**Remote-controlled tracked rover powered by a hydrogen fuel cell, as a teaching kit**

**Who and why**
- Sold to distributors who supply secondary schools and technical colleges.
- Pupils build it, drive it, measure it and extend it. Every energy step must be visible and reachable.

**Volume**
- 2,000 kits a year.

**Size and mass**
- Fits a storage bay of 300 x 250 x 220 mm (length, width, height) at any ride height.
- At most 2 kg with fuel, without payload.

**Performance**
- Electric supply: 20 W at 7.8 V for 1 hour without refuelling.
- Carries 0.5 kg of added equipment on top.
- Crosses 3 m of classroom in 20 s, and climbs a 20 degree ramp with its payload.
- Reports travel on each side in steps of 1 mm or finer.
- Ride height adjustable with hand tools over 30 mm, and drivable at every setting.
- Live camera that looks 80 degrees to each side and 40 degrees up and down.

**Safety and environment**
- One stop control on the outside cuts drive power. It withstands a 30 N jab.
- Dry indoor use, 10 to 30 C, on hard floors and short carpet.

**Must fit**
- Refillable hydride cartridges that schools already own: 22 mm diameter, 88 mm long, 10 litres of hydrogen at up to 30 bar, M6 x 0.75 neck 4.5 mm long, with a valve that a pin opens.
- Arduino Uno format boards: 68.6 x 53.3 mm, headers on a 2.54 mm pitch.

**The maker**
- A general maker of small technical products. It can call on machining, sheet work, plastics and rubber moulding, castings, metal powder parts, printing, finishing and electronics assembly, and on the usual catalogue suppliers.

## Design

**What an hour at 20 W asks for**

At 0.6 V a cell, 7.8 V takes 13 cells, and 20 W is 2.6 A. Hydrogen use is 13 x 2.6 / (2 x 96,500) mol/s, about 0.25 litres a minute or 15 litres an hour. One cartridge falls short, so the rover carries two, which last about 79 minutes before purge losses.

Two motors starting together draw 4.8 A, nearly twice the stack's current. A stack for that peak would need almost twice the cell area. Instead, six 10 F capacitors in series (1.67 F) help out. Between 7.8 and 6.5 V they supply the missing 2.2 A for 1.67 x 1.3 / 2.2, about 1 s.

**Moving 2.2 kg on tracks**

I budget 1.68 kg for the rover; with payload it weighs 21.3 N. A 20 degree ramp takes 7.3 N, and rolling drag at a tenth of the weight 2.1 N. The track's pitch line runs 29 mm from the axle, so each side needs 0.137 N m. Turning on the spot is harder: with friction of 0.6 at wheels up to 91.5 mm from the middle and tracks 188 mm apart, each track pushes 6.2 N, or 0.18 N m.

A 130-size motor behind 86.8:1 gives 0.25 N m steadily and about 0.98 N m at stall. At 6,400 rpm the wheel turns at 74 rpm, about 0.21 to 0.22 m/s. Three spur stages of module 0.5 have centres of 13, 15 and 18.5 mm. In a row they make a leg 46.5 mm long, so the gearbox is the leg. The last stage carries 0.98 / 0.0155 = 63 N; on 7.8 mm of shared face, with a form factor of 0.32, that is about 50 MPa in the acetal pinion. This stage limits the train, and a resettable fuse on each motor opens on a stall.

Two optical sensors read four windows in the first gear, giving 331 counts a wheel turn, or about 0.55 mm. Windows in the wheel itself would need to be about twenty times as many.

**Changing the ride height**

Vertical slides would keep the wheelbase, and so the track tension. But a 24 mm motor barrel with 30 mm of travel needs a side opening 54 mm tall, and the tub's side is only 54.75 mm deep there. Swinging legs need only round seats.

Each leg has 36 teeth that enter 72 notches in the tub wall, giving steps of 5 degrees from level to 45 degrees down, where stops end the range. That raises the tub by 46.5 x sin 45° = 33 mm. The motor's barrel reaches inward to a cradle, so tub wall and cradle share the wheel's overhang. A steel fork locks two legs behind their barrel flanges.

Swinging costs track tension. The way round the drums is 542 mm with the legs level, 517 mm at 30 degrees and 487 mm at 45. A moulded rubber track 512.5 mm inside is taut from level to 30 degrees and slack beyond. Lugs in the track run between 14 teeth in each wheel's groove, so drive does not rely on tension alone, but a slack track can be thrown in a turn. I keep a plain track without a tensioner, which on its own limits driving to the first seven settings, or 23 mm.

So a second, shorter pair comes in the box for 35 to 45 degrees, at the price of another mould. It is 483 mm inside, and stretches by 0.9% at 45 degrees and 5.2% at 35, where the way is 508 mm; the long pair stretches by 0.9 to 5.7%. It has 39 lugs, 12.67 to 13.20 mm apart, against 13.04 mm for the wheel's teeth. Over the seven pitches of half a wheel that adds up to 2.6 mm at most, and the lugs have 4.7 mm of play, measured at the pitch line. The long pair's lugs are 12.47 mm apart at 30 degrees, which adds up to 4.0 mm and leaves 0.7 mm.

**Three decks above the tracks**

One deck could hold stack, cartridges, radio and boards, but would leave little room for anything else. I use two 3 mm acrylic decks, 30 mm apart, for the rover's own parts. Stack, purge valve, radio and camera stand on the lower one; cartridges and boards go on the upper one. Half a kilogram at the middle of the 108 mm between posts bends a 60 mm strip to 4.9 x 108 / 4 / (60 x 3² / 6), about 1.5 MPa. Laser cutting suits the flat outlines and many holes, and needs no tool.

Boards and cartridges fill the upper deck, and would leave added equipment only the free holes along the lower deck's edges. A payload deck of clear acrylic, 80 mm square, therefore stands above the boards. Its four 50 mm posts fit between boards and cartridges, 64 mm apart across the rover, so the same load gives it 4.9 x 64 / 4 / (60 x 3² / 6), about 0.9 MPa. It ends ahead of the rear deck screws, and a slot lets a driver down to the top board's terminals.

Height must not tip the rover on the ramp. At the highest setting I put its own centre of mass about 100 mm up, near the middle of its length. Half a kilogram centred 40 mm above the payload deck brings that to 130 mm up and 7 mm back. On 20 degrees it then lies 130 x tan 20° + 7, about 54 mm, behind the middle, and the rear axles stand at 78 mm.

**Hydrogen from 30 bar to the cells**

Each cartridge has its own regulator, set near 0.5 bar. A sliding piston seal would add friction to a small spring force, so the piston hangs in two rubber diaphragms. Spring and diaphragms give 4.55 N on 103 mm², or 0.44 bar. Bodies and caps are turned aluminium, needles and pistons brass. Check valves stop one supply feeding back through the other when a cartridge is out, and a relief valve opens at 0.8 bar.

**A stack that breathes through its plates**

Each cell makes more heat than power: (1.25 - 0.6) x 13 x 2.6 is 22 W. One 40 mm fan draws air up through 13 channels a plate. At an estimated 1 litre a second the air warms by 18 K. Water cooling would add a pump and radiator for 22 W.

Machining channels in 28,000 plates a year is slow, so they are metal injection moulded in stainless 316, with a gold flash for low contact resistance. They weigh more than graphite. Silicone gaskets are die cut, copper collectors and acetal end plates laser cut. Sleeved tie rods locate every layer and clamp the stack.

**Moulded, bent and bought**

At 2,000 kits, single moulds pay for the ABS tub, leg shells, wheels, clips and camera parts. The first three are clear, to show the capacitors, motors and gears. They ask for draft, even walls and cored bosses. The tub's toothed seats need two slides; the outer leg shells need none. One outer shell serves all four legs, and one wheel half is used eight times. Motors, servos, fan, valves, fittings, bushes and screws are bought.

**Looking round, and stopping**

Two 9 g servos turn the camera 90 degrees each way and tilt it 45. A 50 g head at 35 mm needs 0.017 N m; each servo gives 0.05 steadily.

The stop is a snap-in rocker on the left side. The 3 mm deck is too thick for its catches, which take up to 2.5 mm, so it sits in a 1.5 mm bent steel bracket. A 30 N jab 12.25 mm above the arm gives 30 x 12.25 / (14.2 x 1.5² / 6) across the two screw holes, about 70 MPa against a yield of 235. The two strips beside the switch's cut-out, 5.8 mm wide together, see more: with half the jab at its upper edge, 15 x 13 / (5.8 x 1.5² / 6), about 90 MPa. The switch takes both stack and capacitors off the supply.

**Leads, assembly and service**

Legs are closed first and pushed into the tub; wheels, leg locks and tracks follow. The power board goes into the tub, then the loaded lower deck, camera, upper deck, boards, gas lines, payload deck, and last the cable wraps. Leads from the tub have 110 mm to spare, so all three decks lift as one after four screws. That is also how the leg locks are reached, which makes a height change a workshop job.

**Check against the brief**

The model that follows shows the rover on its long tracks, with the legs at 30 degrees.

- Size: met. About 270 x 225 x 193 mm, taking each at its worst leg setting. The bay leaves 29 mm above the payload deck; taller equipment comes off for storage.
- Mass: met on the budget, 1.68 kg against 2.
- Supply, 20 W at 7.8 V: to be tested. One hour of it: enough fuel, at about 79 minutes less purging, but not shown at 10 C. Each cartridge takes up about 2.6 W as it releases gas, and cools; if its flow then falls short, the stack's warm air must be led over it.
- Payload: met. It has the payload deck to itself, and doesn't tip the rover on the ramp. The decks are strong enough, also at the lower deck's edge holes, 18 mm outside the tub's wall, where a 20 mm strip sees 4.9 x 18 / (20 x 3² / 6), about 3 MPa of the 5 to 10 that acrylic may carry for long.
- Speed: met, at least 0.21 m/s against 0.15.
- Ramp: met on torque, 0.137 of 0.25 N m; grip to be tested.
- Travel steps: met, 0.55 mm.
- Ride height: met, 33 mm in ten settings. Drivable at each: still open. The long tracks serve the first 23 mm, and the short pair, not in the model yet, the last three settings. Moulding tolerance and the rubber's set can use up a stretch of 0.9%, so both lengths must be settled on samples.
- Camera: met, 90 and 45 degrees. The live picture's delay over Wi-Fi is to be tested.
- Stop: met at the bracket, with a margin of 2.6 beside the cut-out for a jab at the switch's middle, and about 1.5 at the rocker's end. The switch's maker must confirm 30 N for the switch itself.
- Cartridges and boards: met. The regulators take the M6 x 0.75 neck, the controller has the Uno's outline, and all three stacked boards have its original 28 header pins, without the R3's four extra ones.
- Visible and reachable: met. The capacitors and power board lie in the tub, under the decks; motors and gears are shut in the legs, and the last two gears also lie behind the wheels. Opaque mouldings would hide them all. Tub, leg shells and wheels are of clear ABS, so only screws keep pupils from what they see; the optical sensors need a test in bright light.
- Built by pupils: not settled. Press fits, stack and 30 bar regulators should come assembled and leak-tested; the kit's contents must be laid down.
- Short carpet: to be tested, with 12.5 mm under the legs at the lowest setting.
- Heat: to be tested. I expect plates at 50 to 54 C in 30 C air; the controller takes the stack off load above 60 C.
- Other weak spots: the gears are greased but unsealed, there is no brake, and the slender posts that hold each motor need a kerb test. Stopped on the ramp, the rover is pulled back by 7.3 - 2.1 = 5.2 N; unless the dead motors prove to hold that, a brake must be added, as shorting them would only slow the roll.

design.py (build123d, millimetres) builds the pieces and their assembly, and ends with product, the parts list, where each made piece names the folder of its shop programs. Its other words: bodies: what moves as one, the first standing still; joins: how the copies of a body hold; joints: a tree, each at 0 in the pose drawn; stops: copies that meet at the end of a range; couples: gears, screws, belts and cables; rolls: how it runs on the floor; springs: their two ends; cables: drawn only; order: each copy with the way it comes from, and how far; show: about six seconds of the product at work; along: threaded on before the wire is fixed; bends: pressed aside as the other moves; yearly: how many are made in a year; spec: the ratings, loads, sizes and flows of such a product; drives: what moves each axis; tools: tool points with their payload. Part 1 of 4:

FILE: design.py
"""Fuel cell tracked rover: four gearbox legs on a tub, three decks, a 13-cell stack, two cartridges and a pan-tilt camera."""

import functools
import math

from build123d import *


DRAFT = 1
FINE_DRAFT = 0.6  # ribs, bores and tall bosses
M3_CLEAR = 3.4
PILOT = {1.7: 1.35, 2: 1.6, 2.2: 1.8, 2.9: 2.3}  # holes for thread-forming screws
CLEAR = {1.7: 2, 2: 2.3, 2.2: 2.5, 2.9: 3.2}

# Gear train, 86.8 : 1
MODULE = 0.5
PRESSURE_ANGLE = 20
SHIFT = 0.3  # plus on the pinions, minus on the wheels
BACKLASH = 0.1
STAGES = [(10, 42), (12, 48), (12, 62)]
CENTRES = [MODULE * (pinion + wheel) / 2 for pinion, wheel in STAGES]
GEAR_PIN_D, GEAR_PIN_L, GEAR_PIN_Z = 2, 18, 1.2
GEAR_BORE = 2.12
GEAR_PLAY = 0.2
PINION_Z, PINION_L, PINION_BORE = 3.2, 6.5, 1.94
FIRST_Z, FIRST_FACE, FIRST_L, SECOND_Z, SECOND_FACE, SECOND_L = 6.5, 2.8, 10.5, 5, 3.2, 11.5
OUTPUT_Z, OUTPUT_FACE, OUTPUT_WEB, OUTPUT_RIM_R, OUTPUT_HUB_D, OUTPUT_HUB_Z = 4.8, 8, 2, 13, 9, (1.5, 11.5)  # at stall the last pinion's teeth bear 49 MPa
WINDOWS, WINDOW_R = 4, (5.2, 8.3)  # encoder windows in the first gear

# Legs: X runs from the pivot to the axle, Z outward from the inner face
LEG_L = sum(CENTRES)
LEG_ANGLE, LEG_RANGE = 30, (0, 45)  # below level
LEG_X, LEG_T, LEG_WALL, LEG_EDGE_R = 55, 20, 2, 1.2
LEG_SEAM = LEG_T / 2
ROOT_R, TIP_R = 20, 19
NAVE_D, NAVE_Z, NAVE_ROOM = 37.2, 27.5, 31.6  # the outer shell reaches into the wheel's dish
LUG_D, ROOT_LUG_R, ROOT_LUG_ANGLE, TIP_LUG_R = 6.6, 17.8, 125, 19.5
LEG_SCREW, LEG_SCREW_L, LEG_SCREW_SINK, LEG_SINK_D = 2, 10, 6.5, 4.2
SPIGOT_D, SPIGOT_H = 3.9, 1
PIN_BOSS_D, PIP_D, PIP_H = 5, 5.6, 1.5
BUSH_D, BUSH_L, BUSH_PRESS, BUSH_LEAD, BUSH_BOSS_D, BUSH_Z = 8, 4, 0.08, 1.1, 11.6, (1.6, 22)
RING_TEETH, SEAT_TEETH = 36, 72  # each tooth enters any notch: steps of 5 degrees
RING_ROOT_R, RING_TIP_R, RING_L, RING_DRAFT, RING_PLAY = 14.75, 15.5, 14.2, 1.5, 0.2
RING_POINT, RING_POINT_DROP = 1, 0.7  # the teeth's ends slope away under the notches' lands, so their flanks turn the leg into the nearest step
BARREL_D, BARREL_BORE, BARREL_L, BARREL_FLANGE_D, BARREL_FLANGE_T = 24.2, 20.6, 27.3, 27.5, 2
STOP_R, STOP_ARC, STOP_L = (9.7, 13.2), 40, 7  # two lugs on the barrel; the lower one ends the setting range
STOP_ANGLE = 90 - sum(LEG_RANGE) / 2
LEAD_SLOT_X, LEAD_SLOT_W = -10, 5.6  # a keyhole in the barrel's floor takes the encoder's lead with its plug
LEG_DRAW, LEG_OUT = 4, 26  # pulled this far the teeth are free, and this far the leg is out
MOTOR_Z, MOTOR_POST_D, MOTOR_POST_Y, MOTOR_RIB_Y, MOTOR_PLAY = 1, 3, 8.2, 4.3, 0.06
ENCODER_X, ENCODER_W, ENCODER_T, ENCODER_Z, ENCODER_SCREW_X, ENCODER_NOTCH_R = (-15, 10), 12.4, 1.2, 13.5, -11.5, 4.2
ENCODER_HEAD, ENCODER_PLUG_X, ENCODER_SENSOR_R = (2.8, 16), -5.6, 7.3
PIN_X = [CENTRES[0], CENTRES[0] + CENTRES[1]]
ROOT_LUGS = [(ROOT_LUG_R * math.cos(math.radians(ROOT_LUG_ANGLE)), s * ROOT_LUG_R * math.sin(math.radians(ROOT_LUG_ANGLE))) for s in (1, -1)]
TIP_LUG = [(LEG_L + TIP_LUG_R, 0)]

# Axles, wheels and tracks
AXLE_D, AXLE_PLAY, AXLE_FLAT, AXLE_SEAT_D, AXLE_KNURL = 4, 0.04, 1.5, 5, (6.5, 15.5)
AXLE_Z = (1.9, 5.8, 21.8, 56.5)  # inner end, both shoulders and outer end, from the leg's inner face
WHEEL_X, WHEEL_W, FLANGE_D, FLANGE_T, DRUM_D, DISH_D, WHEEL_WALL = 94, 33, 61, 2.5, 56, 44, 2.2
WEB_Z, WEB_T, HUB_D, HUB_L, SPOKES, SPOKE_T = 6, 2.8, 9, 10, 6, 1.3
PEG_R, PEG_D, PEG_L, PEG_BOSS_D = 14, 3, 2.5, 6
COLLAR_D, COLLAR_L, COLLAR_CHAMFER, COLLAR_SCREW_L, COLLAR_SCREW_Z = 9, 8, 0.4, 5, 3
KEY_AF, KEY_L, KEY_BOSS_D, KEY_FLOOR = 10, 4, 15, 1.8  # the collar's hexagon drives the wheel, and presses 15 MPa at stall
KEY_HOLE_D = 3.2  # through the drum, under the track, for a straight driver to the collar's screw
FLAT_Z = WHEEL_X - LEG_X - HUB_L + KEY_L
TRACK_W, TRACK_T, TRACK_STRETCH, RIBS, RIB_H, RIB_ROOT, RIB_TOP = 27.4, 2.1, 0.15, 42, 2.4, 9, 5
# The track (60 Shore A) pulls 3.5 N a run at this leg angle and 23 N with the legs level. With them steeper a shorter pair, 483 inside with 39 lugs, takes its place
TRACK_SHORT = 0.9  # at each end
GUIDE_H, GUIDE_ROOT, GUIDE_TOP, GUIDE_GROOVE = 4, (7, 4), (2.5, 2), 5  # lugs inside the track run between the wheel's halves
# Teeth in that groove drive the lugs, and the rover's weight keeps them in mesh. Their pitch is that of the track at its tightest
DRUM_TEETH, DRUM_TOOTH_R, DRUM_TOOTH_W, DRUM_TOOTH_GAP = 14, (25.9, 27.7), (3, 1.6), 0.2  # at root and tip; one alone bears the stall torque at 15 MPa
AXLE_HEIGHT = DRUM_D / 2 + TRACK_T + RIB_H
PIVOT_Y = 45
PIVOT_Z = AXLE_HEIGHT + LEG_L * math.sin(math.radians(LEG_ANGLE))
AXLE_Y = PIVOT_Y + LEG_L * math.cos(math.radians(LEG_ANGLE))

# Tub and leg retainers
TUB_W, TUB_L, TUB_TOP, TUB_BOTTOM, TUB_WALL, TUB_CORNER_R = 88, 176, 92, 43.5, 2.5, 3
CHIN_Y, CHIN_Z, TROUGH_R = 66, 68, 18.5
TUB_RIB, SADDLE_Y, SADDLE_X = 1.2, 5, (28, 39)
CRADLE_T, CRADLE_Y, GUIDE_RIB_T = 2.6, (-17.5, 26), 1.6  # from the pivot toward the end of the tub
STOP_BLOCK_T, STOP_BLOCK_W, STOP_BLOCK_DROP = 2.8, 5, 6
TUB_BOSS_D, TUB_BOSS_CORE, TUB_PILOT_L, INSERT_BOSS_D = 6.5, 3.6, 8, 8
INSERTS, INSERT_HOLE_L = [(0, PIVOT_Y), (0, -PIVOT_Y)], 8
DECK_SCREWS = [(x, y) for y in (-77, 77) for x in (30, -30)]
RETAINER_T, RETAINER_W, RETAINER_R, RETAINER_RISE, RETAINER_DROP, RETAINER_LIFT = 1.5, 22, 1.5, 19, 11.5, 3
RETAINER_TAB_X, RETAINER_TAB_Y, RETAINER_TAB_L, RETAINER_TAB_H, RETAINER_WALL_L, RETAINER_SCREW_L = 13, -3, 8, 5, 36, 8
BARREL_END_X = LEG_X - BARREL_L
FORK_X = BARREL_END_X + BARREL_FLANGE_T + 0.4
FORK_R = BARREL_D / 2 + 0.4
POWER_W, POWER_L, POWER_Z = 78, 52, 53.5
POWER_HOLES = [(x, y) for y in (-21.5, 21.5) for x in (34.5, -34.5)]

# Decks
DECK_T, DECK_CORNER_R = 3, 1.5
DECK_TOP = TUB_TOP + DECK_T
LOWER_EDGE = [(42, 105), (70, 83), (70, 32), (63, 25)]  # one quarter
ROW_HOLE_D, ROW_X, ROW_Y, ROW_PITCH, CORNER_PITCH, ROW_COUNT = 3, 62, 79, 11.2, 10, 5
SPARE_HOLES = [(42, 83), (50, 33)]
SLANT_SLOTS, SLANT_SLOT, SLANT_ANGLE = [(46, 13), (46, 23)], (14, 3), 25
LOWER_PORT, LOWER_PORT_Y = (56, 16), 14  # cable way
POST_L, POST_AF = 30, 5.5
POSTS = [(x, y) for y in (-2, 66) for x in (54, -54)]
UPPER_Z = DECK_TOP + POST_L
UPPER_TOP = UPPER_Z + DECK_T
UPPER_EDGE = [(40, 2), (47, -8), (63, -8), (63, 80), (44, 80), (34, 100)]  # one half
UPPER_SLOTS, UPPER_SLOT = [(53, 30), (35, 30)], (20, 3.5)
UPPER_PORT, UPPER_PORT_Y = (54, 10), 90  # cable way
DRIVER_HOLE_D = 7  # over the rear deck screws, so that all decks lift off as one
PAYLOAD_POST_L, PAYLOAD_Y, PAYLOAD_SIZE, PAYLOAD_GRID = 50, 32, (80, 80), (16, 14, 4, 4)  # above the boards, and ahead of the rear deck screws
PAYLOAD_POSTS = [(x, y) for y in (8, 61) for x in (32, -32)]  # between boards and cartridges
PAYLOAD_Z = UPPER_TOP + PAYLOAD_POST_L
PAYLOAD_TOP = PAYLOAD_Z + DECK_T

# Cartridges (22 x 88, M6 neck), clips and regulators: Z runs forward from the cartridge's seat
CARTRIDGE_X, CARTRIDGE_Y, CARTRIDGE_Z = 47.5, 2.5, 146
CARTRIDGE_D, CARTRIDGE_L, CARTRIDGE_CAP_L, SHOULDER_D, SHOULDER_L = 22, 88, 19, 21, 2
NECK_D, NECK_PITCH, NECK_L, NOSE_L = 6, 0.75, 4.5, 5.7
CLIP_Y, CLIP_L, CLIP_W, CLIP_H, CLIP_BASE, CLIP_ARM, CLIP_SADDLE, CLIP_SCREW_X = 46, 18, 28, 24, 3, 3.9, 4, 5.5
FOAM, FOAM_SQUEEZED = (3.6, 2, 16), 1.4  # on the saddle: presses the cartridge under the lips
LINING, LINING_BITE, CLIP_EDGE_R = (1, 4.6, 16), 0.3, 1  # a rubber pad in each arm: the cartridge slides at about 20 N
LINING_X = CARTRIDGE_D / 2 - LINING_BITE + LINING[0]
SADDLE_TOP = CARTRIDGE_Z - UPPER_TOP - CARTRIDGE_D / 2 - FOAM_SQUEEZED
REG_D, REG_L, REG_CHAMFER, CAP_FLANGE, CAP_BOSS_D, CAP_BOSS_L = 22, 22.5, 0.5, 1.5, 9, 1.5
# The piston hangs in two diaphragms and slides in no seal. Outlet pressure on the large one, less the small one, shuts it against the spring
INLET_THREAD_L, INLET_L, SEAT_WALL_Z, GUIDE_D, GUIDE_END_Z, CHAMBER_D, CHAMBER_Z = 6, 7.2, 9, 5, 11, 7.6, 12  # the tap runs two pitches past the neck
CAP_THREAD, CAP_PITCH, CAP_Z, CAP_RELIEF, CAP_RELIEF_D, CAP_FLOOR_Z, CAP_GAP, BODY_THREAD_Z = 20, 0.75, 16, 1.5, 18.9, 20.3, 0.1, 14.8
CAGE_D, CAGE_BORE, CAGE_SPIGOT_D, CAGE_PRESS, CAGE_FLOOR_Z, CAGE_TOP, VENT_D, VENT_Z = 18.6, 14.6, 17, 0.04, 13.6, 18.3, 1, 14.4
DIAPHRAGM_T, DIAPHRAGM_GAP, DIAPHRAGM_HUG, SMALL_SEAT_D = 0.4, 0.3, 0.3, 10.6  # rims squeezed by a quarter, holes stretched into grooves
STEM_D, STEM_GROOVE_D, HEAD_D, HEAD_Z, BUTTON_D, BUTTON_GROOVE_D, PISTON_Z, PISTON_LIFT = 4.7, 3.5, 11.4, 17.3, 7, 5.5, 9.6, 0.2
GAS_HOLE_D, CROSS_HOLE_D, CROSS_HOLE_Z, PAD_D, PAD_T, PAD_SINK = 1.2, 0.8, (11.1, 19.5), 3, 0.8, 0.6
NEEDLE_D, NEEDLE_Z, NEEDLE_BORE, NEEDLE_CROSS_D, NEEDLE_SHANK_D, NEEDLE_PRESS = 2, 2.5, 1, 0.6, 2.5, 0.03
NEEDLE_FLANGE_D, NECK_SEAL_GAP, SEAT_D, ORIFICE_D, ORIFICE_L = 5.1, 0.8, 0.6, 0.4, 1  # the neck's O-ring lies on the flange, so the press fit never sees 30 bar
SEAT_Z = PISTON_Z + PAD_SINK - PAD_T - PISTON_LIFT
SMALL_DIAPHRAGM_Z, LARGE_DIAPHRAGM_Z = (z - (DIAPHRAGM_T - DIAPHRAGM_GAP) / 2 for z in (CHAMBER_Z, CAGE_TOP))
# Spring and diaphragms give 4.55 N when shut: 0.44 bar on 103 mm2, and 30 bar on the seat adds 0.08
SPRING_D, SPRING_WIRE, SPRING_COILS, SPRING_FREE, SPRING_Z, SPRING_PLAY, SPRING_SPIGOT_L = 10, 0.6, 2, 10, 13.2, 0.3, 0.8
SPRING_L = HEAD_Z - SPRING_Z
PORT_THREAD, PORT_PITCH, UNION_L, UNION_AF = 5, 0.8, 12.5, 9
UNION_Z = REG_L + CAP_FLANGE + CAP_BOSS_L
HOSE_D, HOSE_BORE, BARB_D, BARB_L, BARB_BORE, PORT_HEX = 4, 2.4, 2.8, 6, 1.6, 3
TEE_AT, TEE_ANGLE, TEE_RISE, TEE_ARM, TEE_D = (-55.5, -68, 131), 32, 8, 9, 6
LUER_D, LUER_L, LUER_TAPER, LUER_LUGS = 4, 6, 0.06, (7.8, 4, 1.5)  # ISO 80369-7: the cone's tip, and how far it enters
CHECK_D, CHECK_Z = 5.8, (12, 20)  # from the tee's middle: with one cartridge out, the other can't feed back through its regulator
RELIEF_AF, RELIEF_L, RELIEF_THREAD_L, PROBE_D, PROBE_L = 8, 13, 5, 3, 4  # both in the rear plate

# Stack: X across, Y up, Z from the rear toward the front
CELLS, STACK_Y, STACK_Z = 13, -59.5, 114
END_W, END_T, END_TOP = 64, 6, 130.5
PLATE_W, PLATE_H, PLATE_T, MANIFOLD_X, MANIFOLD_D = 58, 22, 2, 24.5, 3
AIR_SLOTS, AIR_PITCH, AIR_W, AIR_DEPTH, GAS_SLOTS, GAS_PITCH, GAS_W, GAS_DEPTH = 13, 3.3, 2.2, 1.1, 4, 4, 2, 0.3
GASKET_T, GASKET_SQUEEZED, GASKET_WEB, GASKET_R, FILM_T, DIFFUSER_T, ACTIVE_W = 0.8, 0.6, 2.2, 1, 0.1, 0.3, 44
GASKET_SEAT = GASKET_SQUEEZED - DIFFUSER_T
COLLECTOR_T, COLLECTOR_HOLE_D, TAB_X, TAB_W, TAB_H, TAB_HOLE_D = 0.8, 7.2, 25.8, 4.4, 4.6, 1.6
ROD_X, ROD_L, ROD_HOLE_D, SLEEVE_D, SLEEVE_PLAY, SLEEVE_PILOT_L = 21, 60, 3.2, 4, 0.1, 4
ROD_Y = PLATE_H / 2 + SLEEVE_D / 2 + SLEEVE_PLAY
RODS = [(x, y) for y in (ROD_Y, -ROD_Y) for x in (ROD_X, -ROD_X)]
LAYER_FOOT_H, LAYER_R = 3, 0.8  # every layer lies between the four sleeves, and its two feet straddle the lower ones
MEMBRANE_T = 2 * DIFFUSER_T + FILM_T
CELL_PITCH = PLATE_T + MEMBRANE_T
CORE_L = CELLS * CELL_PITCH + PLATE_T + 2 * COLLECTOR_T
STACK_L = CORE_L + 2 * END_T
STACK_MID = STACK_Y + STACK_L / 2
END_Y = (STACK_Y + END_T / 2, STACK_Y + STACK_L - END_T / 2)
FOOT_SCREW_X, SHROUD_SCREW_X, FOOT_PILOT_L, SHROUD_PILOT_L = 10, 26.5, 8, 6
SHROUD_T, SKIRT_T, SKIRT_H, FAN_BOSS_D, FAN_BOSS_H, LEAD_HOLE_D, LEAD_HOLE_Y = 2, 2.6, 27.5, 5.4, 4.5, 6, -5
FAN_S, FAN_T, FAN_P, FAN_HOLE, FAN_BORE, FAN_HUB, FAN_FLANGE, FAN_BLADES, FAN_STRUTS, FAN_STRUT_T = 40, 10, 32, 3.5, 37.4, 23, 2.5, 7, 4, 2
FAN_HOLES = [(x * FAN_P / 2, y * FAN_P / 2) for x in (1, -1) for y in (1, -1)]
FAN_TOP = END_TOP + SHROUD_T + FAN_T
VALVE_X, VALVE_Y, VALVE_W, VALVE_L, VALVE_SHEET, VALVE_NOZZLE_L, VALVE_SCREW_Y = 54.5, -73, 13, 20, 1.2, 7, 4
VALVE_BEND_R, VALVE_TAB_W = 1.8, 5

# Boards in the outline and header pattern of the Arduino Uno; origin at the front right corner
BOARD_AT, BOARD_T, BOARD_W, BOARD_L, MOTOR_BOARD_L, TOP_BOARD_L, SPACER_L = (-27.5, 12), 1.6, 53.34, 68.58, 59, 55.5, 10
BOARD_NOSE = [(0, 2.54), (2.54, 2.54), (5.08, 0), (37.85, 0), (40.39, 2.54), (51.82, 2.54), (53.34, 4.06)]
BOARD_HOLES, BOARD_HOLE_D = [(7.62, 2.54), (35.56, 2.54), (50.8, 53.34), (2.54, 54.61)], 3.2
PITCH, PIN_HOLE_D, PIN_W, SOCKET_H, HEADER_BAR, PIN_TAIL, PIN_ENTRY = 2.54, 1, 0.64, 8.5, 2.5, 3, 5.5
HEADERS = [(8, 50.8, 5.08), (8, 50.8, 26.92), (6, 2.54, 5.08), (6, 2.54, 22.86)]  # pins, and where the first one stands
BOARD_Z = [UPPER_TOP + SPACER_L + k * (BOARD_T + SOCKET_H + HEADER_BAR) for k in range(3)]
TERMINAL_AT, TERMINAL_PITCH, TERMINAL_HOLE_D, TERMINAL_SIZE = (48, 51), 5.08, 1.3, (10.2, 7.6, 10)
POWER_PLUGS, POWER_PLUG_Y, POWER_PLUG_H = {"stack": 23.5, "switch": 13, "drive": 2.5, "link": -8, "probe": -17.2, "loom": -27.6}, 14, 10
SLACK_R, SLACK_Z, SLACK_TURNS = 9, 79.5, 2  # every lead from the tub has 110 to spare: the decks lift that far for a hand to reach plugs and retainers
CONTROLLER_PLUGS = {"right encoder": 9, "link": 20.5, "radio": 32, "left encoder": 43.5}  # along the rear edge
MOTOR_PLUGS = {"right motor": 4.8, "drive": 14.5, "left motor": 24.2, "pan": 33, "tilt": 42.2}  # along the rear edge
PLUG_ENTRY, POWER_PITCH, DRIVE_PITCH, LOOM_PITCH, PROBE_PITCH, SERVO_PITCH = 4, 3.96, 3, 2.5, 2, 2.54  # JST VH, Micro-Fit, JST XH and PH plugs, and the servos' own JR plugs
DRIVE_Y, DRIVE_PEG_D, DRIVE_PEG_Y = MOTOR_BOARD_L - 9, 3, 4.32  # Micro-Fit 43650-0200: its pins, and the peg behind them
SERVO_PLUGS, SERVO_PLUG_SIZE = {"pan": (33, 22, 104), "tilt": (44, 22, 104)}, (24, 10, 4)  # where each servo's 250 mm lead meets its extension
STORE_COUNT, STORE_PITCH, STORE_Y, STORE_D, STORE_L, STORE_LEADS = 6, 11, -15, 10, 30, 5  # supercapacitors
STORE_AT = [(STORE_PITCH * ((STORE_COUNT - 1) / 2 - k), STORE_Y) for k in range(STORE_COUNT)]
RADIO_Y, RADIO_SIZE, RADIO_EAR_Y = 58, (40, 26, 9), 9
USB_Y, USB_SHELL, USB_GRIP, USB_NIP = -4, (11, 12, 4.5), (24, 15, 7.5), 0.04  # USB type A, in the radio's right side, whose socket's springs nip it

# Micro servo, 9 g: the ears' underside on Z = 0, the output on the Z axis
SERVO_L, SERVO_W, SERVO_EARS, SERVO_EAR_T, SERVO_HOLES, SERVO_UP, SERVO_DOWN, SERVO_AXIS = 22.8, 12.2, 32.3, 2.5, 27.8, 6.8, 15.9, 6.1
SERVO_COLLAR_D, SERVO_COLLAR_H, SERVO_SPLINE_D, SERVO_SPLINE_H, SERVO_LEAD_Z = 11.6, 4, 4.8, 3, -11.9
HORN_TOP, HORN_T, HORN_REACH, HORN_HOLE_R = 15, 1.5, 14, 10.5
SERVO_MID = SERVO_AXIS - SERVO_L / 2

# Camera head
PAN_Y, PAN_EAR_Z, TILT_Y, TILT_Z, TILT_ANGLE, TILT_EAR_X = -92.5, 124, -111.5, 141, 15, -3
PAN_RANGE, TILT_RANGE = 90, 45
PEDESTAL_H = PAN_EAR_Z - HORN_TOP - DECK_TOP
PEDESTAL_FOOT, PEDESTAL_TOWER, PEDESTAL_WALL, PEDESTAL_SCREW_X = (49, 20), (31, 15), 1.8, 20
CHEEK_T, CHEEK_END_R, YOKE_BOSS_D, YOKE_RIB, YOKE_SCREW_L = 2.7, 6.3, 5.6, 1.6, 25
CHEEK_EDGE = [(-1, 6.2), (14.5, 5), (19, -4), (27, -10), (43, -10), (43, -23), (8, -23), (6, -14), (-4, -4.8)]  # rearward and up from the tilt axis
CHEEK_WINDOW = [(8.5, -3.5), (14.5, -3.5), (18.5, -9), (8.5, -9)]
LEFT_CHEEK_X, RIGHT_CHEEK_X = 16.4, TILT_EAR_X - HORN_TOP
YOKE_SINK, YOKE_PILOT_L, HORN_BOSS_D, HORN_BOSS_H = 0.7, 6, 4.2, 2.3
TRUNNION_D, TRUNNION_L, PIVOT_BORE = 3, 2.8, 3.2
YOKE_BOSSES = [(PAN_Y - TILT_Y + y, PAN_EAR_Z - TILT_Z + YOKE_BOSS_D / 2 + 0.05) for y in (-SERVO_AXIS - YOKE_BOSS_D / 2 - 0.1, SERVO_L - SERVO_AXIS + YOKE_BOSS_D / 2 + 0.1)]
# Camera: Z along the line of sight from the seam, Y up
CAMERA_W, CAMERA_H, CAMERA_SIDE_H, CAMERA_BULGE, CAMERA_OVAL, CAMERA_WALL = 38, 31, 27, 8, 20.5, 1.5
CAMERA_AXIS = (-3, -15.8)  # the tilt axis, in Y and Z
BEZEL_D, BEZEL_Z, LENS_D, LENS_Z, MIC_D, MIC_Y = 17.5, 10.5, 12, 16, 1.4, 11
FOCUS_D, FOCUS_Z, FOCUS_L, FOCUS_MOUTH, FOCUS_EYE = 14.6, 10.7, 8, 11.6, 8.4
LAMPS = [(s * x, y) for s in (1, -1) for x, y in ((13.6, 5.9), (12.6, 0), (13.6, -5.9))]
LAMP_HOLE_D, LAMP_RIM, POD_D, POD_Z = 5.2, 0.3, 7.4, 6.9
LAMP_BOARD, LAMP_BOARD_T, LAMP_BOARD_Z = (33, 23), 1, -2.6
CAMERA_SCREWS, CAMERA_SINK_Z, CAMERA_CORD_AT = [(-7.5, 9), (7.5, -9)], -4.2, (-11, -9.5)
CORD_STOP, CORD_STOP_Z = (5, 3, 1.5), -4.4
EAR_LUG, CRADLE_RIB_X, PIVOT_EAR_T, PIVOT_EAR_W = (7, 4.2), (-8, 9), 2.8, 8

# Looms
WRAP_D, WRAP_T, WRAP_PITCH = 6.4, 0.5, 7
PLUG_AT, PLUG_SIZE = (76, -8, 130), (19, 11, 6)
BULLET_L, BULLET_D = 33, 5.6
RED_BULLET, BLACK_BULLET, BULLET_ANGLE = (70, -27.5, 124), (68.5, -20.8, 123.4), 27
HANK_AT, HANK_SLOPE, HANK_L, HANK_R, HANK_LOOPS, HANK_TURN = (-75, -24, 124), 24, 88, 11.5, 5, 180

# Main switch, and its bracket: X runs outward from the middle of the two screws, Z up from the lower deck
SWITCH_AT = (98, 33, 108)  # the rim's seat; the switch lies on its side in a bracket, above the track at every leg setting
SWITCH_CUT = (19.2, 13)  # the panel cut-out of a 21 x 15 snap-in rocker switch, for panels of 0.8 to 2.5
SWITCH_CATCH, SWITCH_CATCH_W = [(9.4, -0.8), (10.15, -2.9), (9.4, -8)], 5.7  # its two sprung wedges draw the rim onto the panel
BRACKET_T, BRACKET_R, BRACKET_CORNER_R, BRACKET_HEEL, BRACKET_FOOT_W, BRACKET_W, BRACKET_H, BRACKET_LAND = 1.5, 1.5, 3, 5, 21, 25, 22, 5
BRACKET_SCREWS = [(ROW_X, ROW_Y - k * ROW_PITCH) for k in (2, 3)]  # in two holes of the deck's row
BRACKET_Y = sum(y for _, y in BRACKET_SCREWS) / 2
BRACKET_BEND_X, BRACKET_CRANK = SWITCH_AT[0] - ROW_X - BRACKET_T - BRACKET_R, SWITCH_AT[1] - BRACKET_Y


def tan(degrees):
    return math.tan(math.radians(degrees))


def polar(r, degrees):
    return r * math.cos(math.radians(degrees)), r * math.sin(math.radians(degrees))


def post(d, z0, z1, at=((0, 0),), draft=DRAFT, mode=Mode.ADD):
    """Round bosses, d across at z0, that narrow toward z1 (or widen, with a negative draft)."""
    near, far = d / 2, d / 2 - abs(z1 - z0) * tan(draft)
    with Locations(*[(x, y, (z0 + z1) / 2) for x, y in at]):
        if draft:
            Cone(*((near, far) if z1 > z0 else (far, near)), abs(z1 - z0), mode=mode)
        else:
            Cylinder(near, abs(z1 - z0), mode=mode)


def bore(d, z0, z1, at=((0, 0),), draft=0):
    """Holes, d across at their mouth z0."""
    post(d, z0, z1, at, draft, Mode.SUBTRACT)


def lead_in(d, z, way, at=((0, 0),), size=0.3):
    """A chamfer at the mouth z of holes that run up (way 1) or down (way -1)."""
    bore(d + 2 * size, z, z + way * 2 * size, at, 45)


def slab(sketch, z0, z1, draft=DRAFT, mode=Mode.ADD):
    """A sketch, full size at z0, drawn to z1 with draft."""
    for face in sketch.faces():
        solid = extrude(face, abs(z1 - z0), dir=(0, 0, 1), taper=draft, mode=Mode.PRIVATE)
        add(Pos(0, 0, z0) * (solid if z1 > z0 else solid.mirror(Plane.XY)), mode=mode)


def rib(x, y, length, width, root, top, draft=FINE_DRAFT):
    """An upright rib, length by width at its top, that thickens toward its root."""
    more = 2 * abs(top - root) * tan(draft)
    with BuildSketch() as foot:
        with Locations((x, y)):
            Rectangle(length + more, width + more)
    slab(foot.sketch, root, top, draft)


def turned(points, mode=Mode.ADD):
    """A profile of (radius, z), revolved about Z."""
    with BuildSketch(Plane.XZ) as profile:
        with BuildLine():
            Polyline(*points, close=True)
        make_face()
    return revolve(profile.sketch, Axis.Z, mode=mode)


def outline(points, radius=0):
    with BuildSketch() as shape:
        with BuildLine():
            Polyline(*points, close=True)
        make_face()
        if radius:
            fillet(shape.vertices(), radius)
    return shape.sketch


# ---------------------------------------------------------------- running gear


def gear_outline(teeth, shift):
    """Involute teeth. A pinion has a tooth on +X, a wheel a gap."""
    pitch_r = MODULE * teeth / 2
    base_r, tip_r, root_r = pitch_r * math.cos(math.radians(PRESSURE_ANGLE)), pitch_r + MODULE * (1 + shift), pitch_r - MODULE * (1.25 - shift)
    involute = lambda r: math.sqrt((r / base_r) ** 2 - 1) - math.acos(base_r / r)
    thickness = MODULE * (math.pi / 2 + 2 * shift * tan(PRESSURE_ANGLE)) - BACKLASH / 2
    half = lambda r: math.degrees(thickness / 2 / pitch_r + involute(pitch_r) - involute(max(r, base_r)))
    start_r, step = max(root_r, base_r), 360 / teeth
    flank = (start_r, (start_r + tip_r) / 2, tip_r)
    with BuildSketch() as gear:
        with BuildLine():
            for k in range(teeth):
                a = (k + (0 if shift > 0 else 0.5)) * step
                for side in (-1, 1):
                    ThreePointArc(*[polar(r, a + side * half(r)) for r in flank])
                    if start_r > root_r:
                        Line(polar(root_r, a + side * half(root_r)), polar(start_r, a + side * half(start_r)))
                Line(polar(tip_r, a - half(tip_r)), polar(tip_r, a + half(tip_r)))
                Line(polar(root_r, a + half(root_r)), polar(root_r, a + step - half(root_r)))
        make_face()
    return gear.sketch


def make_motor_pinion():
    with BuildPart() as pinion:
        extrude(gear_outline(STAGES[0][0], SHIFT), PINION_L, dir=(0, 0, 1))
        bore(PINION_BORE, 0, PINION_L)
        lead_in(PINION_BORE, 0, 1, size=0.2)
    return pinion.part


def make_first_gear():
    with BuildPart() as gear:
        extrude(gear_outline(STAGES[0][1], -SHIFT), FIRST_FACE, dir=(0, 0, 1))
        extrude(gear_outline(STAGES[1][0], SHIFT), FIRST_L, dir=(0, 0, 1))
        with BuildSketch(mode=Mode.PRIVATE) as windows:
            with PolarLocations(0, WINDOWS, 90 / WINDOWS):
                Polygon((0, 0), (3 * WINDOW_R[1], 0), polar(3 * WINDOW_R[1], 180 / WINDOWS), align=None)
            Circle(WINDOW_R[1], mode=Mode.INTERSECT)
            Circle(WINDOW_R[0], mode=Mode.SUBTRACT)
        slab(windows.sketch, FIRST_FACE, 0, 2, Mode.SUBTRACT)
        bore(GEAR_BORE, 0, FIRST_L)
        lead_in(GEAR_BORE, 0, 1)
    return gear.part


def make_second_gear():
    with BuildPart() as gear:
        extrude(gear_outline(STAGES[2][0], SHIFT), SECOND_L, dir=(0, 0, 1))
        extrude(Pos(0, 0, SECOND_L - SECOND_FACE) * gear_outline(STAGES[1][1], -SHIFT), SECOND_FACE, dir=(0, 0, 1))
        bore(GEAR_BORE, 0, SECOND_L)
        lead_in(GEAR_BORE, SECOND_L, -1)
    return gear.part


def make_output_gear():
    recess = (OUTPUT_FACE - OUTPUT_WEB) / 2
    with BuildPart() as gear:
        extrude(gear_outline(STAGES[2][1], -SHIFT), OUTPUT_FACE, dir=(0, 0, 1))
        bore(2 * OUTPUT_RIM_R, 0, recess, draft=3)
        bore(2 * OUTPUT_RIM_R, OUTPUT_FACE, OUTPUT_FACE - recess, draft=3)
        for mouth in OUTPUT_HUB_Z:
            post(OUTPUT_HUB_D, OUTPUT_FACE / 2, mouth)
        for mouth in OUTPUT_HUB_Z:
            bore(AXLE_SEAT_D - 0.01, mouth, sum(OUTPUT_HUB_Z) / 2, draft=0.5)
        lead_in(AXLE_SEAT_D, OUTPUT_HUB_Z[1], -1)
    return gear.part


def leg_outline(inset=0):
    slope = math.degrees(math.acos((ROOT_R - TIP_R) / LEG_L))
    root, tip = polar(ROOT_R - inset, slope), polar(TIP_R - inset, slope)
    with BuildSketch() as shape:
        with BuildLine():
            ThreePointArc(root, (inset - ROOT_R, 0), (root[0], -root[1]))
            Line((root[0], -root[1]), (LEG_L + tip[0], -tip[1]))
            ThreePointArc((LEG_L + tip[0], -tip[1]), (LEG_L + TIP_R - inset, 0), (LEG_L + tip[0], tip[1]))
            Line((LEG_L + tip[0], tip[1]), root)
        make_face()
    return shape.sketch


def leg_tray(face_z):
    """Half a leg, from the seam to its face, with the three screw lugs."""
    way = 1 if face_z > LEG_SEAM else -1
    with BuildPart() as room:
        slab(leg_outline(LEG_WALL), LEG_SEAM, face_z - way * LEG_WALL)
        bore(LUG_D, LEG_SEAM, face_z, ROOT_LUGS + TIP_LUG, -DRAFT)
    with BuildPart() as tray:
        slab(leg_outline(), LEG_SEAM, face_z)
        fillet(tray.edges().group_by(Axis.Z)[-1 if way > 0 else 0], LEG_EDGE_R)
        post(LUG_D, LEG_SEAM, face_z, ROOT_LUGS + TIP_LUG)
        add(room.part, mode=Mode.SUBTRACT)
    return tray.part


def bush_seat(mouth, way):
    """A press seat for an axle bush, with a long lead-in."""
    bore(BUSH_D - BUSH_PRESS, mouth, mouth + way * BUSH_L, [(LEG_L, 0)])
    bore(BUSH_D - BUSH_PRESS + 2 * BUSH_LEAD * tan(15), mouth, mouth + way * 2 * BUSH_LEAD, [(LEG_L, 0)], 15)


def toothed(teeth, root_r, tip_r, root_w, tip_w):
    """A ring of small straight teeth, the first on +X."""
    corners = ((root_r, -root_w), (tip_r, -tip_w), (tip_r, tip_w), (root_r, root_w))
    return outline([polar(r, 360 * k / teeth + math.degrees(w / 2 / r)) for k in range(teeth) for r, w in corners])


def make_inner_shell():
    ring_end, flange_back = -RING_L - RING_POINT, BARREL_FLANGE_T - BARREL_L
    floor, ring_floor, seat = LEG_WALL - BARREL_L, LEG_WALL + ring_end, MOTOR_Z - MOTOR_L
    teeth = toothed(RING_TEETH, RING_ROOT_R, RING_TIP_R, 1.1, 0.2)
    root, points = (scale(teeth, 1 + more / RING_ROOT_R, mode=Mode.PRIVATE) for more in (RING_L * tan(RING_DRAFT), -RING_POINT_DROP))
    with BuildPart() as shell:
        add(leg_tray(0))
        loft([root, Pos(0, 0, -RING_L) * teeth, Pos(0, 0, ring_end) * points], ruled=True)
        turned([(0, ring_end), (RING_ROOT_R - RING_POINT_DROP - 0.1, ring_end), (BARREL_D / 2, ring_end - 0.3), (BARREL_D / 2, flange_back + 0.2), (BARREL_FLANGE_D / 2, flange_back),
                (BARREL_FLANGE_D / 2, 0.5 - BARREL_L), (BARREL_FLANGE_D / 2 - 0.5, -BARREL_L), (0, -BARREL_L)])
        bore(2 * (RING_ROOT_R - LEG_WALL), LEG_WALL, ring_floor, draft=DRAFT)
        post(PIN_BOSS_D - 0.3, 0.5, ring_floor, [(PIN_X[0] - 0.9, 0)], -FINE_DRAFT)  # carries the first pin's boss over the ring's hollow
        bore(BARREL_BORE, floor, LEG_WALL, draft=-FINE_DRAFT)
        # The motor stands on two ledges between four ribs. The two that the gears push it against have no draft, and keep the pinion in mesh
        for side in (1, -1):
            for y in (MOTOR_RIB_Y, -MOTOR_RIB_Y):
                for length, width, root, top in ((2.9, TUB_RIB + 0.1, floor, ring_floor), (5.6, TUB_RIB - 0.2, ring_floor, 0)):
                    rib(side * (MOTOR_FLATS / 2 - 0.1 + length / 2), y, length, width, root, top)
            rib(side * 6.6, 0, 1.6, 13, floor, seat)
        with BuildSketch(Plane.XZ):
            flats = (MOTOR_FLATS + MOTOR_PLAY) / 2
            Polygon((-flats, seat), (flats, seat), (flats - seat * tan(FINE_DRAFT), 0), (-flats - 0.5, 0), (-flats, -2), align=None)
        extrude(amount=MOTOR_RIB_Y + TUB_RIB, both=True, mode=Mode.SUBTRACT)
        with BuildSketch(Plane.XY.offset(-BARREL_L)):
            SlotOverall(17.5, 5, rotation=90)  # for the motor's terminals
            Circle(MOTOR_TAIL_D / 2 + 0.1)
        extrude(amount=LEG_WALL, mode=Mode.SUBTRACT)
        with BuildSketch(Plane.XY.offset(-BARREL_L)):  # the lead is laid in before the motor, and slides beside it as the lid closes
            with Locations((LEAD_SLOT_X / 2, 0)):
                RectangleRounded(-LEAD_SLOT_X, LEAD_SLOT_W, 1)
        extrude(amount=seat + BARREL_L, taper=-DRAFT, mode=Mode.SUBTRACT)
        with BuildSketch(mode=Mode.PRIVATE) as stop:
            for angle in (STOP_ANGLE, -STOP_ANGLE):
                Polygon((0, 0), polar(BARREL_D, angle - STOP_ARC / 2), polar(BARREL_D, angle + STOP_ARC / 2), align=None)
            Circle(STOP_R[1], mode=Mode.INTERSECT)
            Circle(STOP_R[0], mode=Mode.SUBTRACT)
        slab(stop.sketch, -BARREL_L, -BARREL_L - STOP_L, DRAFT)
        # Gear pins and axle bush
        for x, top in zip(PIN_X, (FIRST_Z, SECOND_Z)):
            post(PIN_BOSS_D - 0.6, top - GEAR_PLAY, 0.5, [(x, 0)], -FINE_DRAFT)
            bore(GEAR_PIN_D - 0.03, top - GEAR_PLAY, GEAR_PIN_Z, [(x, 0)])
            lead_in(GEAR_PIN_D, top - GEAR_PLAY, -1, [(x, 0)])
        post(PIP_D, 0, -PIP_H / 2, [(PIN_X[1], 0)], 30)
        post(BUSH_BOSS_D, LEG_WALL, BUSH_Z[0] + BUSH_L, [(LEG_L, 0)])
        bush_seat(BUSH_Z[0] + BUSH_L, -1)
        # Screws: two come from outside, the one at the tip from this side
        post(SPIGOT_D, LEG_SEAM, LEG_SEAM + SPIGOT_H, ROOT_LUGS, 5)
        bore(PILOT[LEG_SCREW], LEG_SEAM + SPIGOT_H, LEG_T - LEG_SCREW_SINK - LEG_SCREW_L - 1, ROOT_LUGS, FINE_DRAFT)
        bore(LEG_SINK_D + 0.1, 0, LEG_SCREW_SINK, TIP_LUG, FINE_DRAFT)
        bore(CLEAR[LEG_SCREW], LEG_SEAM, 0, TIP_LUG, -DRAFT)
    return shell.part


def make_outer_shell():
    ceiling, pins, bush_end = LEG_T - LEG_WALL, [(x, 0) for x in PIN_X], BUSH_Z[1] + BUSH_L
    with BuildPart() as shell:
        add(leg_tray(LEG_T))
        post(PIP_D, LEG_T, LEG_T + PIP_H, [(ENCODER_SCREW_X, 0), (0, 0), *pins], 20)
        post(NAVE_D, ceiling, NAVE_Z, [(LEG_L, 0)])
        bore(NAVE_ROOM, ceiling, NAVE_Z - LEG_WALL, [(LEG_L, 0)], DRAFT)
        for x, end in zip(PIN_X, (FIRST_Z + FIRST_L, SECOND_Z + SECOND_L)):
            post(PIN_BOSS_D, ceiling, end + GEAR_PLAY, [(x, 0)])
            bore(GEAR_PIN_D + 0.05, LEG_SEAM, GEAR_PIN_Z + GEAR_PIN_L + 0.4, [(x, 0)])
            lead_in(GEAR_PIN_D, end + GEAR_PLAY, 1, [(x, 0)])
        post(BUSH_BOSS_D, NAVE_Z - LEG_WALL, BUSH_Z[1], [(LEG_L, 0)])
        bush_seat(BUSH_Z[1], 1)
        bore(AXLE_D + 0.6, bush_end, NAVE_Z, [(LEG_L, 0)], DRAFT)
        # Two posts keep the motor on its ledges; a boss and a stud carry the encoder board
        post(MOTOR_POST_D, MOTOR_Z, ceiling, [(0, MOTOR_POST_Y), (0, -MOTOR_POST_Y)], -FINE_DRAFT)
        post(4.4, ENCODER_Z, ceiling, [(ENCODER_SCREW_X, 0)], -DRAFT)
        bore(PILOT[2], ENCODER_Z, LEG_T - 0.5, [(ENCODER_SCREW_X, 0)], FINE_DRAFT)
        post(3.6, ENCODER_Z, ceiling, draft=-DRAFT)
        post(2, ENCODER_Z, ENCODER_Z - ENCODER_T - 0.3, draft=3)
        bore(SPIGOT_D + 0.15, LEG_SEAM, LEG_SEAM + SPIGOT_H + 0.2, ROOT_LUGS, 3)
        bore(LEG_SINK_D + 0.1, LEG_T, LEG_T - LEG_SCREW_SINK, ROOT_LUGS, FINE_DRAFT)
        bore(CLEAR[LEG_SCREW], LEG_SEAM, LEG_T, ROOT_LUGS)
        bore(PILOT[LEG_SCREW], LEG_SEAM, LEG_SCREW_SINK + LEG_SCREW_L + 1, TIP_LUG, FINE_DRAFT)
    return shell.part


def axle_profile():
    end, low, high, tip = AXLE_Z
    r, seat, c = (AXLE_D - AXLE_PLAY) / 2, AXLE_SEAT_D / 2, 0.3
    return [(r - c, end), (r, end + c), (r, low), (seat - c, low), (seat, low + c), (seat, high - c), (seat - c, high), (r, high), (r, tip - c), (r - c, tip)]


def make_axle():
    with BuildPart() as axle:
        turned([(0, AXLE_Z[0]), *axle_profile(), (0, AXLE_Z[-1])])
        with Locations((AXLE_FLAT, 0, FLAT_Z)):  # the flat's end is the wheel's shoulder
            Box(AXLE_D, 2 * AXLE_D, AXLE_Z[-1], align=(Align.MIN, Align.CENTER, Align.MIN), mode=Mode.SUBTRACT)
    return axle.part


def wheel_moulding():
    face, drum, dish = WHEEL_W / 2, DRUM_D / 2, DISH_D / 2
    under, lean = face - FLANGE_T, (face - FLANGE_T) * tan(FINE_DRAFT)
    with BuildPart() as wheel:
        turned([(0, WEB_Z), (dish + WHEEL_WALL - 2 * lean, WEB_Z), (dish + WHEEL_WALL - lean, under), (drum - WHEEL_WALL - lean, under), (drum - WHEEL_WALL, GUIDE_GROOVE / 2), (drum - lean, GUIDE_GROOVE / 2), (drum, under),
                (FLANGE_D / 2, under), (FLANGE_D / 2 - 0.05, face), (dish, face), (dish - 2 * lean, WEB_Z + WEB_T), (0, WEB_Z + WEB_T)])
        fillet(wheel.edges().group_by(Axis.Z)[-1].filter_by(GeomType.CIRCLE), 1)
        post(HUB_D, WEB_Z, 0, draft=FINE_DRAFT)
        post(KEY_BOSS_D, WEB_Z, HUB_L, draft=FINE_DRAFT)
        post(KEY_BOSS_D, WEB_Z, HUB_L - KEY_L - KEY_FLOOR, draft=30)
        with BuildSketch(Plane.XY.offset(WEB_Z + WEB_T)):
            with PolarLocations((dish + HUB_D / 2) / 2, SPOKES, 30):
                Rectangle(dish - HUB_D / 2 + 1, SPOKE_T)
        extrude(amount=HUB_L - WEB_Z - WEB_T)
        with BuildSketch(mode=Mode.PRIVATE) as keyed:
            Circle(AXLE_D / 2 + 0.03)
            with Locations((AXLE_FLAT + 0.05, 0)):
                Rectangle(AXLE_D, AXLE_D, align=(Align.MIN, Align.CENTER), mode=Mode.SUBTRACT)
        slab(keyed.sketch, HUB_L - KEY_L, 0, -FINE_DRAFT, Mode.SUBTRACT)
        with BuildSketch(mode=Mode.PRIVATE) as socket:
            RegularPolygon(KEY_AF / 2, 6, major_radius=False)
        slab(socket.sketch, HUB_L - KEY_L, HUB_L, -FINE_DRAFT, Mode.SUBTRACT)
        with BuildSketch(mode=Mode.PRIVATE) as teeth:
            with PolarLocations(0, DRUM_TEETH):
                (root, tip), (wide, narrow) = DRUM_TOOTH_R, DRUM_TOOTH_W
                Polygon((root, -wide / 2), (tip, -narrow / 2), (tip, narrow / 2), (root, wide / 2), align=None)
        slab(teeth.sketch, GUIDE_GROOVE / 2, DRUM_TOOTH_GAP / 2)
        # A peg and a socket line up two halves back to back
        post(PEG_D + 1.2, 0, WEB_Z, [(0, PEG_R)], -FINE_DRAFT)
        post(PEG_D - 0.2, 0, 0.4 - PEG_L, [(0, PEG_R)], 0)
        post(PEG_D - 0.2, 0.4 - PEG_L, -PEG_L, [(0, PEG_R)], 40)
        post(PEG_BOSS_D, 0, WEB_Z, [(0, -PEG_R)], -FINE_DRAFT)
        bore(PEG_D, 0, PEG_L + 0.3, [(0, -PEG_R)])
        bore(PEG_D, PEG_L + 0.3, WEB_Z, [(0, -PEG_R)], DRAFT)
    return wheel.part

def make_wheel_half():
    with BuildPart() as wheel:
        add(wheel_moulding())
        with BuildSketch(Plane.YZ):
            with Locations((0, HUB_L + COLLAR_SCREW_Z)):
                Circle(KEY_HOLE_D / 2)
        extrude(amount=FLANGE_D, mode=Mode.SUBTRACT)
    return wheel.part


def make_collar():
    with BuildPart() as collar:
        hexagon(KEY_AF, -KEY_L, 0)
        post(KEY_AF, -KEY_L, 0, draft=-45, mode=Mode.INTERSECT)
        post(COLLAR_D, 0, COLLAR_L, draft=0)
        chamfer(collar.edges().group_by(Axis.Z)[-1], COLLAR_CHAMFER)
        bore(AXLE_D, -KEY_L, COLLAR_L)
        lead_in(AXLE_D, -KEY_L, 1)
        with BuildSketch(Plane.YZ):
            with Locations((0, COLLAR_SCREW_Z)):
                Circle(3 / 2)  # M3
        extrude(amount=COLLAR_D, mode=Mode.SUBTRACT)
    return collar.part


def make_track():
    half, end = TRACK_T / 2, AXLE_Y - TRACK_SHORT
    middle, places = DRUM_D / 2 + half, []
    with BuildLine() as loop:  # half of the way, from the far side of one drum to that of the other
        CenterArc((end, 0), middle, 0, 90)
        Line((end, middle), (-end, middle))
        CenterArc((-end, 0), middle, 90, 90)
    for at in (side * (loop.wire() @ (2 * k / RIBS)) for side in (1, -1) for k in range(RIBS // 2)):
        out = at - Vector(max(-end, min(end, at.X)), 0)
        places.append(Location(at, (0, 0, math.degrees(math.atan2(out.Y, out.X)))))
    with BuildPart() as guide:
        for depth, size in ((half - 0.4, GUIDE_ROOT), (half + GUIDE_H, GUIDE_TOP)):
            with BuildSketch(Plane.YZ.offset(-depth)):
                Rectangle(*size)
        loft(ruled=True)
    with BuildPart() as track:
        with BuildSketch():
            SlotCenterToCenter(2 * end, DRUM_D + 2 * TRACK_T)
            with Locations(*places):
                Polygon((half - 0.5, -RIB_ROOT / 2), (half + RIB_H, -RIB_TOP / 2), (half + RIB_H, RIB_TOP / 2), (half - 0.5, RIB_ROOT / 2), align=None)
            SlotCenterToCenter(2 * end, DRUM_D - 2 * TRACK_STRETCH, mode=Mode.SUBTRACT)
        extrude(amount=TRACK_W / 2, both=True)
        with Locations(*places):
            add(guide.part)
    return track.part


def tub_form(inset=0):
    """The tub's outside, or with an inset the room in it."""
    slope = math.atan2(CHIN_Z - TUB_BOTTOM, TUB_L / 2 - CHIN_Y)
    knee, floor = CHIN_Y - inset * math.tan(slope / 2), TUB_BOTTOM + inset
    reach = knee + (TUB_TOP - floor) / math.tan(slope)
    with BuildSketch() as plan:
        RectangleRounded(TUB_W - 2 * inset, TUB_L - 2 * inset, TUB_CORNER_R - inset + 1)
    with BuildPart() as form:
        slab(plan.sketch, TUB_TOP, PIVOT_Z - TROUGH_R - 1)
        with BuildSketch(Plane.YZ):
            Polygon((-knee, floor), (knee, floor), (reach, TUB_TOP), (-reach, TUB_TOP), align=None)
            with Locations((PIVOT_Y, PIVOT_Z), (-PIVOT_Y, PIVOT_Z)):
                Circle(TROUGH_R - inset)
        extrude(amount=TUB_W, both=True, mode=Mode.INTERSECT)
    return form.part


def tub_fittings():
    """Bosses and ribs of the rear half; the front half is the same, turned round."""
    root, seat, wall_y = PIVOT_Z - TROUGH_R, PIVOT_Z + RETAINER_RISE, PIVOT_Y + RETAINER_TAB_Y
    stop_y, guide_y = polar(STOP_R[1], STOP_ANGLE - STOP_ARC / 2)[0] + 0.04, BARREL_FLANGE_D / 2 + 0.2
    with BuildPart() as fittings:
        for side in (1, -1):  # a barrel's flange slides in over two ribs, and lies in a cradle that bears the wheel's load and the track's pull
            for y in (SADDLE_Y, -SADDLE_Y):
                rib(side * sum(SADDLE_X) / 2, PIVOT_Y + y, SADDLE_X[1] - SADDLE_X[0], TUB_RIB, root, PIVOT_Z - TROUGH_R / 2)
            rib(side * (BARREL_END_X - 0.4 + CRADLE_T / 2), PIVOT_Y + sum(CRADLE_Y) / 2, CRADLE_T, CRADLE_Y[1] - CRADLE_Y[0], root, PIVOT_Z)
        with Locations((0, PIVOT_Y, PIVOT_Z)):
            Cylinder(BARREL_FLANGE_D / 2 + 0.15, TUB_W, rotation=(0, 90, 0), mode=Mode.SUBTRACT)
        for side in (1, -1):
            for way in (1, -1):  # the leg's lug meets an upright block at each end of its range, and two guides keep the drawn barrel from being pushed aside
                rib(side * (BARREL_END_X - 0.3 - STOP_BLOCK_T / 2), PIVOT_Y + way * (stop_y + STOP_BLOCK_W / 2), STOP_BLOCK_T, STOP_BLOCK_W, root, PIVOT_Z - STOP_BLOCK_DROP)
                rib(side * sum(SADDLE_X) / 2, PIVOT_Y + way * (guide_y + GUIDE_RIB_T / 2), SADDLE_X[1] - SADDLE_X[0], GUIDE_RIB_T, root, PIVOT_Z + 2)
        rib(0, wall_y, RETAINER_WALL_L, TUB_RIB, root, seat)  # carries the retainer, and its tab keeps that from turning
        rib(RETAINER_TAB_X, wall_y, RETAINER_TAB_L, TUB_RIB - 0.15, seat, seat + RETAINER_TAB_H)
        post(INSERT_BOSS_D, seat, root, INSERTS[:1], -FINE_DRAFT)
        post(TUB_BOSS_D, TUB_TOP, root, DECK_SCREWS[2:], -FINE_DRAFT)
        for x, y in DECK_SCREWS[2:]:
            rib(x, (y + TUB_L / 2) / 2 + 1, TUB_RIB, TUB_L / 2 - y - 2, root, TUB_TOP - 2)
        post(TUB_BOSS_D - 0.5, POWER_Z, root, POWER_HOLES[2:], -DRAFT)
    return fittings.part


def make_tub():
    seat, under = PIVOT_Z + RETAINER_RISE, PIVOT_Z - TROUGH_R
    notches = toothed(SEAT_TEETH, RING_ROOT_R + RING_PLAY, RING_TIP_R + RING_PLAY, 1.1, 0.45)
    fittings = tub_fittings()
    with BuildPart() as room:
        add(tub_form(TUB_WALL))
        with PolarLocations(0, 2):
            add(fittings, mode=Mode.SUBTRACT)
    with BuildPart() as tub:
        add(tub_form())
        add(room.part, mode=Mode.SUBTRACT)
        for side in (1, -1):
            for end in (1, -1):
                extrude(Plane.YZ.offset(side * TUB_W / 2) * Pos(end * PIVOT_Y, PIVOT_Z) * notches, TUB_WALL + 1.5, dir=(-side, 0, 0), mode=Mode.SUBTRACT)
        bore(PILOT[2.9], TUB_TOP, TUB_TOP - TUB_PILOT_L, DECK_SCREWS)
        bore(PILOT[2.9], POWER_Z, POWER_Z - TUB_PILOT_L - 0.5, POWER_HOLES)
        bore(4, seat, seat - INSERT_HOLE_L, INSERTS)  # for M3 heat-set inserts
        bore(TUB_BOSS_CORE, TUB_TOP - TUB_PILOT_L - TUB_WALL, under, DECK_SCREWS, -FINE_DRAFT)  # tall bosses are cored from below
        bore(INSERT_BOSS_D - 3.2, seat - INSERT_HOLE_L - TUB_WALL, under, INSERTS, -FINE_DRAFT)
    return tub.part


def make_retainer():
    with BuildPart() as retainer:
        with BuildSketch(Plane.XZ) as section:
            with Locations((0, RETAINER_T - RETAINER_DROP)):
                RectangleRounded(2 * (FORK_X + RETAINER_T), 2 * RETAINER_DROP, RETAINER_R + RETAINER_T)
            with Locations((0, -RETAINER_DROP)):
                RectangleRounded(2 * FORK_X, 2 * RETAINER_DROP, RETAINER_R, mode=Mode.SUBTRACT)
                Rectangle(4 * FORK_X, 2 * RETAINER_DROP, align=(Align.CENTER, Align.MAX), mode=Mode.SUBTRACT)
        extrude(amount=RETAINER_W / 2, both=True)
        with Locations((0, 0, -RETAINER_RISE)):
            Cylinder(FORK_R, 4 * FORK_X, rotation=(0, 90, 0), mode=Mode.SUBTRACT)
        with BuildSketch():
            add(retainer_holes())
        extrude(amount=RETAINER_T, mode=Mode.SUBTRACT)
    return retainer.part


def retainer_holes():
    with BuildSketch() as holes:
        Circle(M3_CLEAR / 2)
        with Locations((RETAINER_TAB_X, RETAINER_TAB_Y)):
            SlotCenterToCenter(RETAINER_TAB_L, TUB_RIB + 0.6)
    return holes.sketch


# ---------------------------------------------------------------- decks


def make_lower_deck():
    quarter = LOWER_EDGE + [(x, -y) for x, y in LOWER_EDGE[::-1]]
    along = (Vector(LOWER_EDGE[0]) - Vector(LOWER_EDGE[1])).normalized() * CORNER_PITCH
    row = [(ROW_X, ROW_Y - k * ROW_PITCH) for k in range(ROW_COUNT)] + [(ROW_X + k * along.X, ROW_Y + k * along.Y) for k in (1, 2, 3)] + SPARE_HOLES
    with BuildPart() as deck:
        with BuildSketch():
            add(outline(quarter[::-1] + [(-x, y) for x, y in quarter], DECK_CORNER_R))
            for sx in (1, -1):
                for sy in (1, -1):
                    with Locations(*[(sx * x, sy * y) for x, y in row]):
                        Circle(ROW_HOLE_D / 2, mode=Mode.SUBTRACT)
                    with Locations(*[(sx * x, sy * y) for x, y in SLANT_SLOTS]):
                        SlotOverall(*SLANT_SLOT, rotation=-sx * sy * SLANT_ANGLE, mode=Mode.SUBTRACT)
            with Locations(*DECK_SCREWS, *POSTS, *STACK_FEET, *PEDESTAL_SCREWS, *BRACKET_SCREWS):
                Circle(M3_CLEAR / 2, mode=Mode.SUBTRACT)
            with Locations(*VALVE_SCREWS):
                Circle(2.4 / 2, mode=Mode.SUBTRACT)
            with Locations(*RADIO_SCREWS):
                Circle(M3_CLEAR / 2, mode=Mode.SUBTRACT)
            with Locations((0, LOWER_PORT_Y)):
                RectangleRounded(*LOWER_PORT, 5, mode=Mode.SUBTRACT)
        extrude(amount=DECK_T)
    return deck.part


def make_upper_deck():
    with BuildPart() as deck:
        with BuildSketch():
            add(outline(UPPER_EDGE + [(-x, y) for x, y in UPPER_EDGE[::-1]], DECK_CORNER_R))
            with Locations(*POSTS, *SPACERS, *CLIP_SCREWS, *PAYLOAD_POSTS):
                Circle(M3_CLEAR / 2, mode=Mode.SUBTRACT)
            with Locations(*[(s * x, y) for s in (1, -1) for x, y in UPPER_SLOTS]):
                SlotOverall(*UPPER_SLOT, rotation=90, mode=Mode.SUBTRACT)
            with Locations(*DECK_SCREWS[2:]):
                Circle(DRIVER_HOLE_D / 2, mode=Mode.SUBTRACT)
            with Locations((0, UPPER_PORT_Y)):
                SlotOverall(*UPPER_PORT, mode=Mode.SUBTRACT)
        extrude(amount=DECK_T)
    return deck.part


def make_payload_deck():
    with BuildPart() as deck:
        with BuildSketch():
            with Locations((0, PAYLOAD_Y)):
                RectangleRounded(*PAYLOAD_SIZE, DECK_CORNER_R)
                with GridLocations(*PAYLOAD_GRID):
                    Circle(M3_CLEAR / 2, mode=Mode.SUBTRACT)
            with Locations(*PAYLOAD_POSTS):
                Circle(M3_CLEAR / 2, mode=Mode.SUBTRACT)
            with Locations((BOARD_AT[0] + TERMINAL_AT[0], BOARD_AT[1] + TERMINAL_AT[1])):  # a driver's way to the terminals
                SlotCenterToCenter(TERMINAL_PITCH, DRIVER_HOLE_D, mode=Mode.SUBTRACT)
        extrude(amount=DECK_T)
    return deck.part
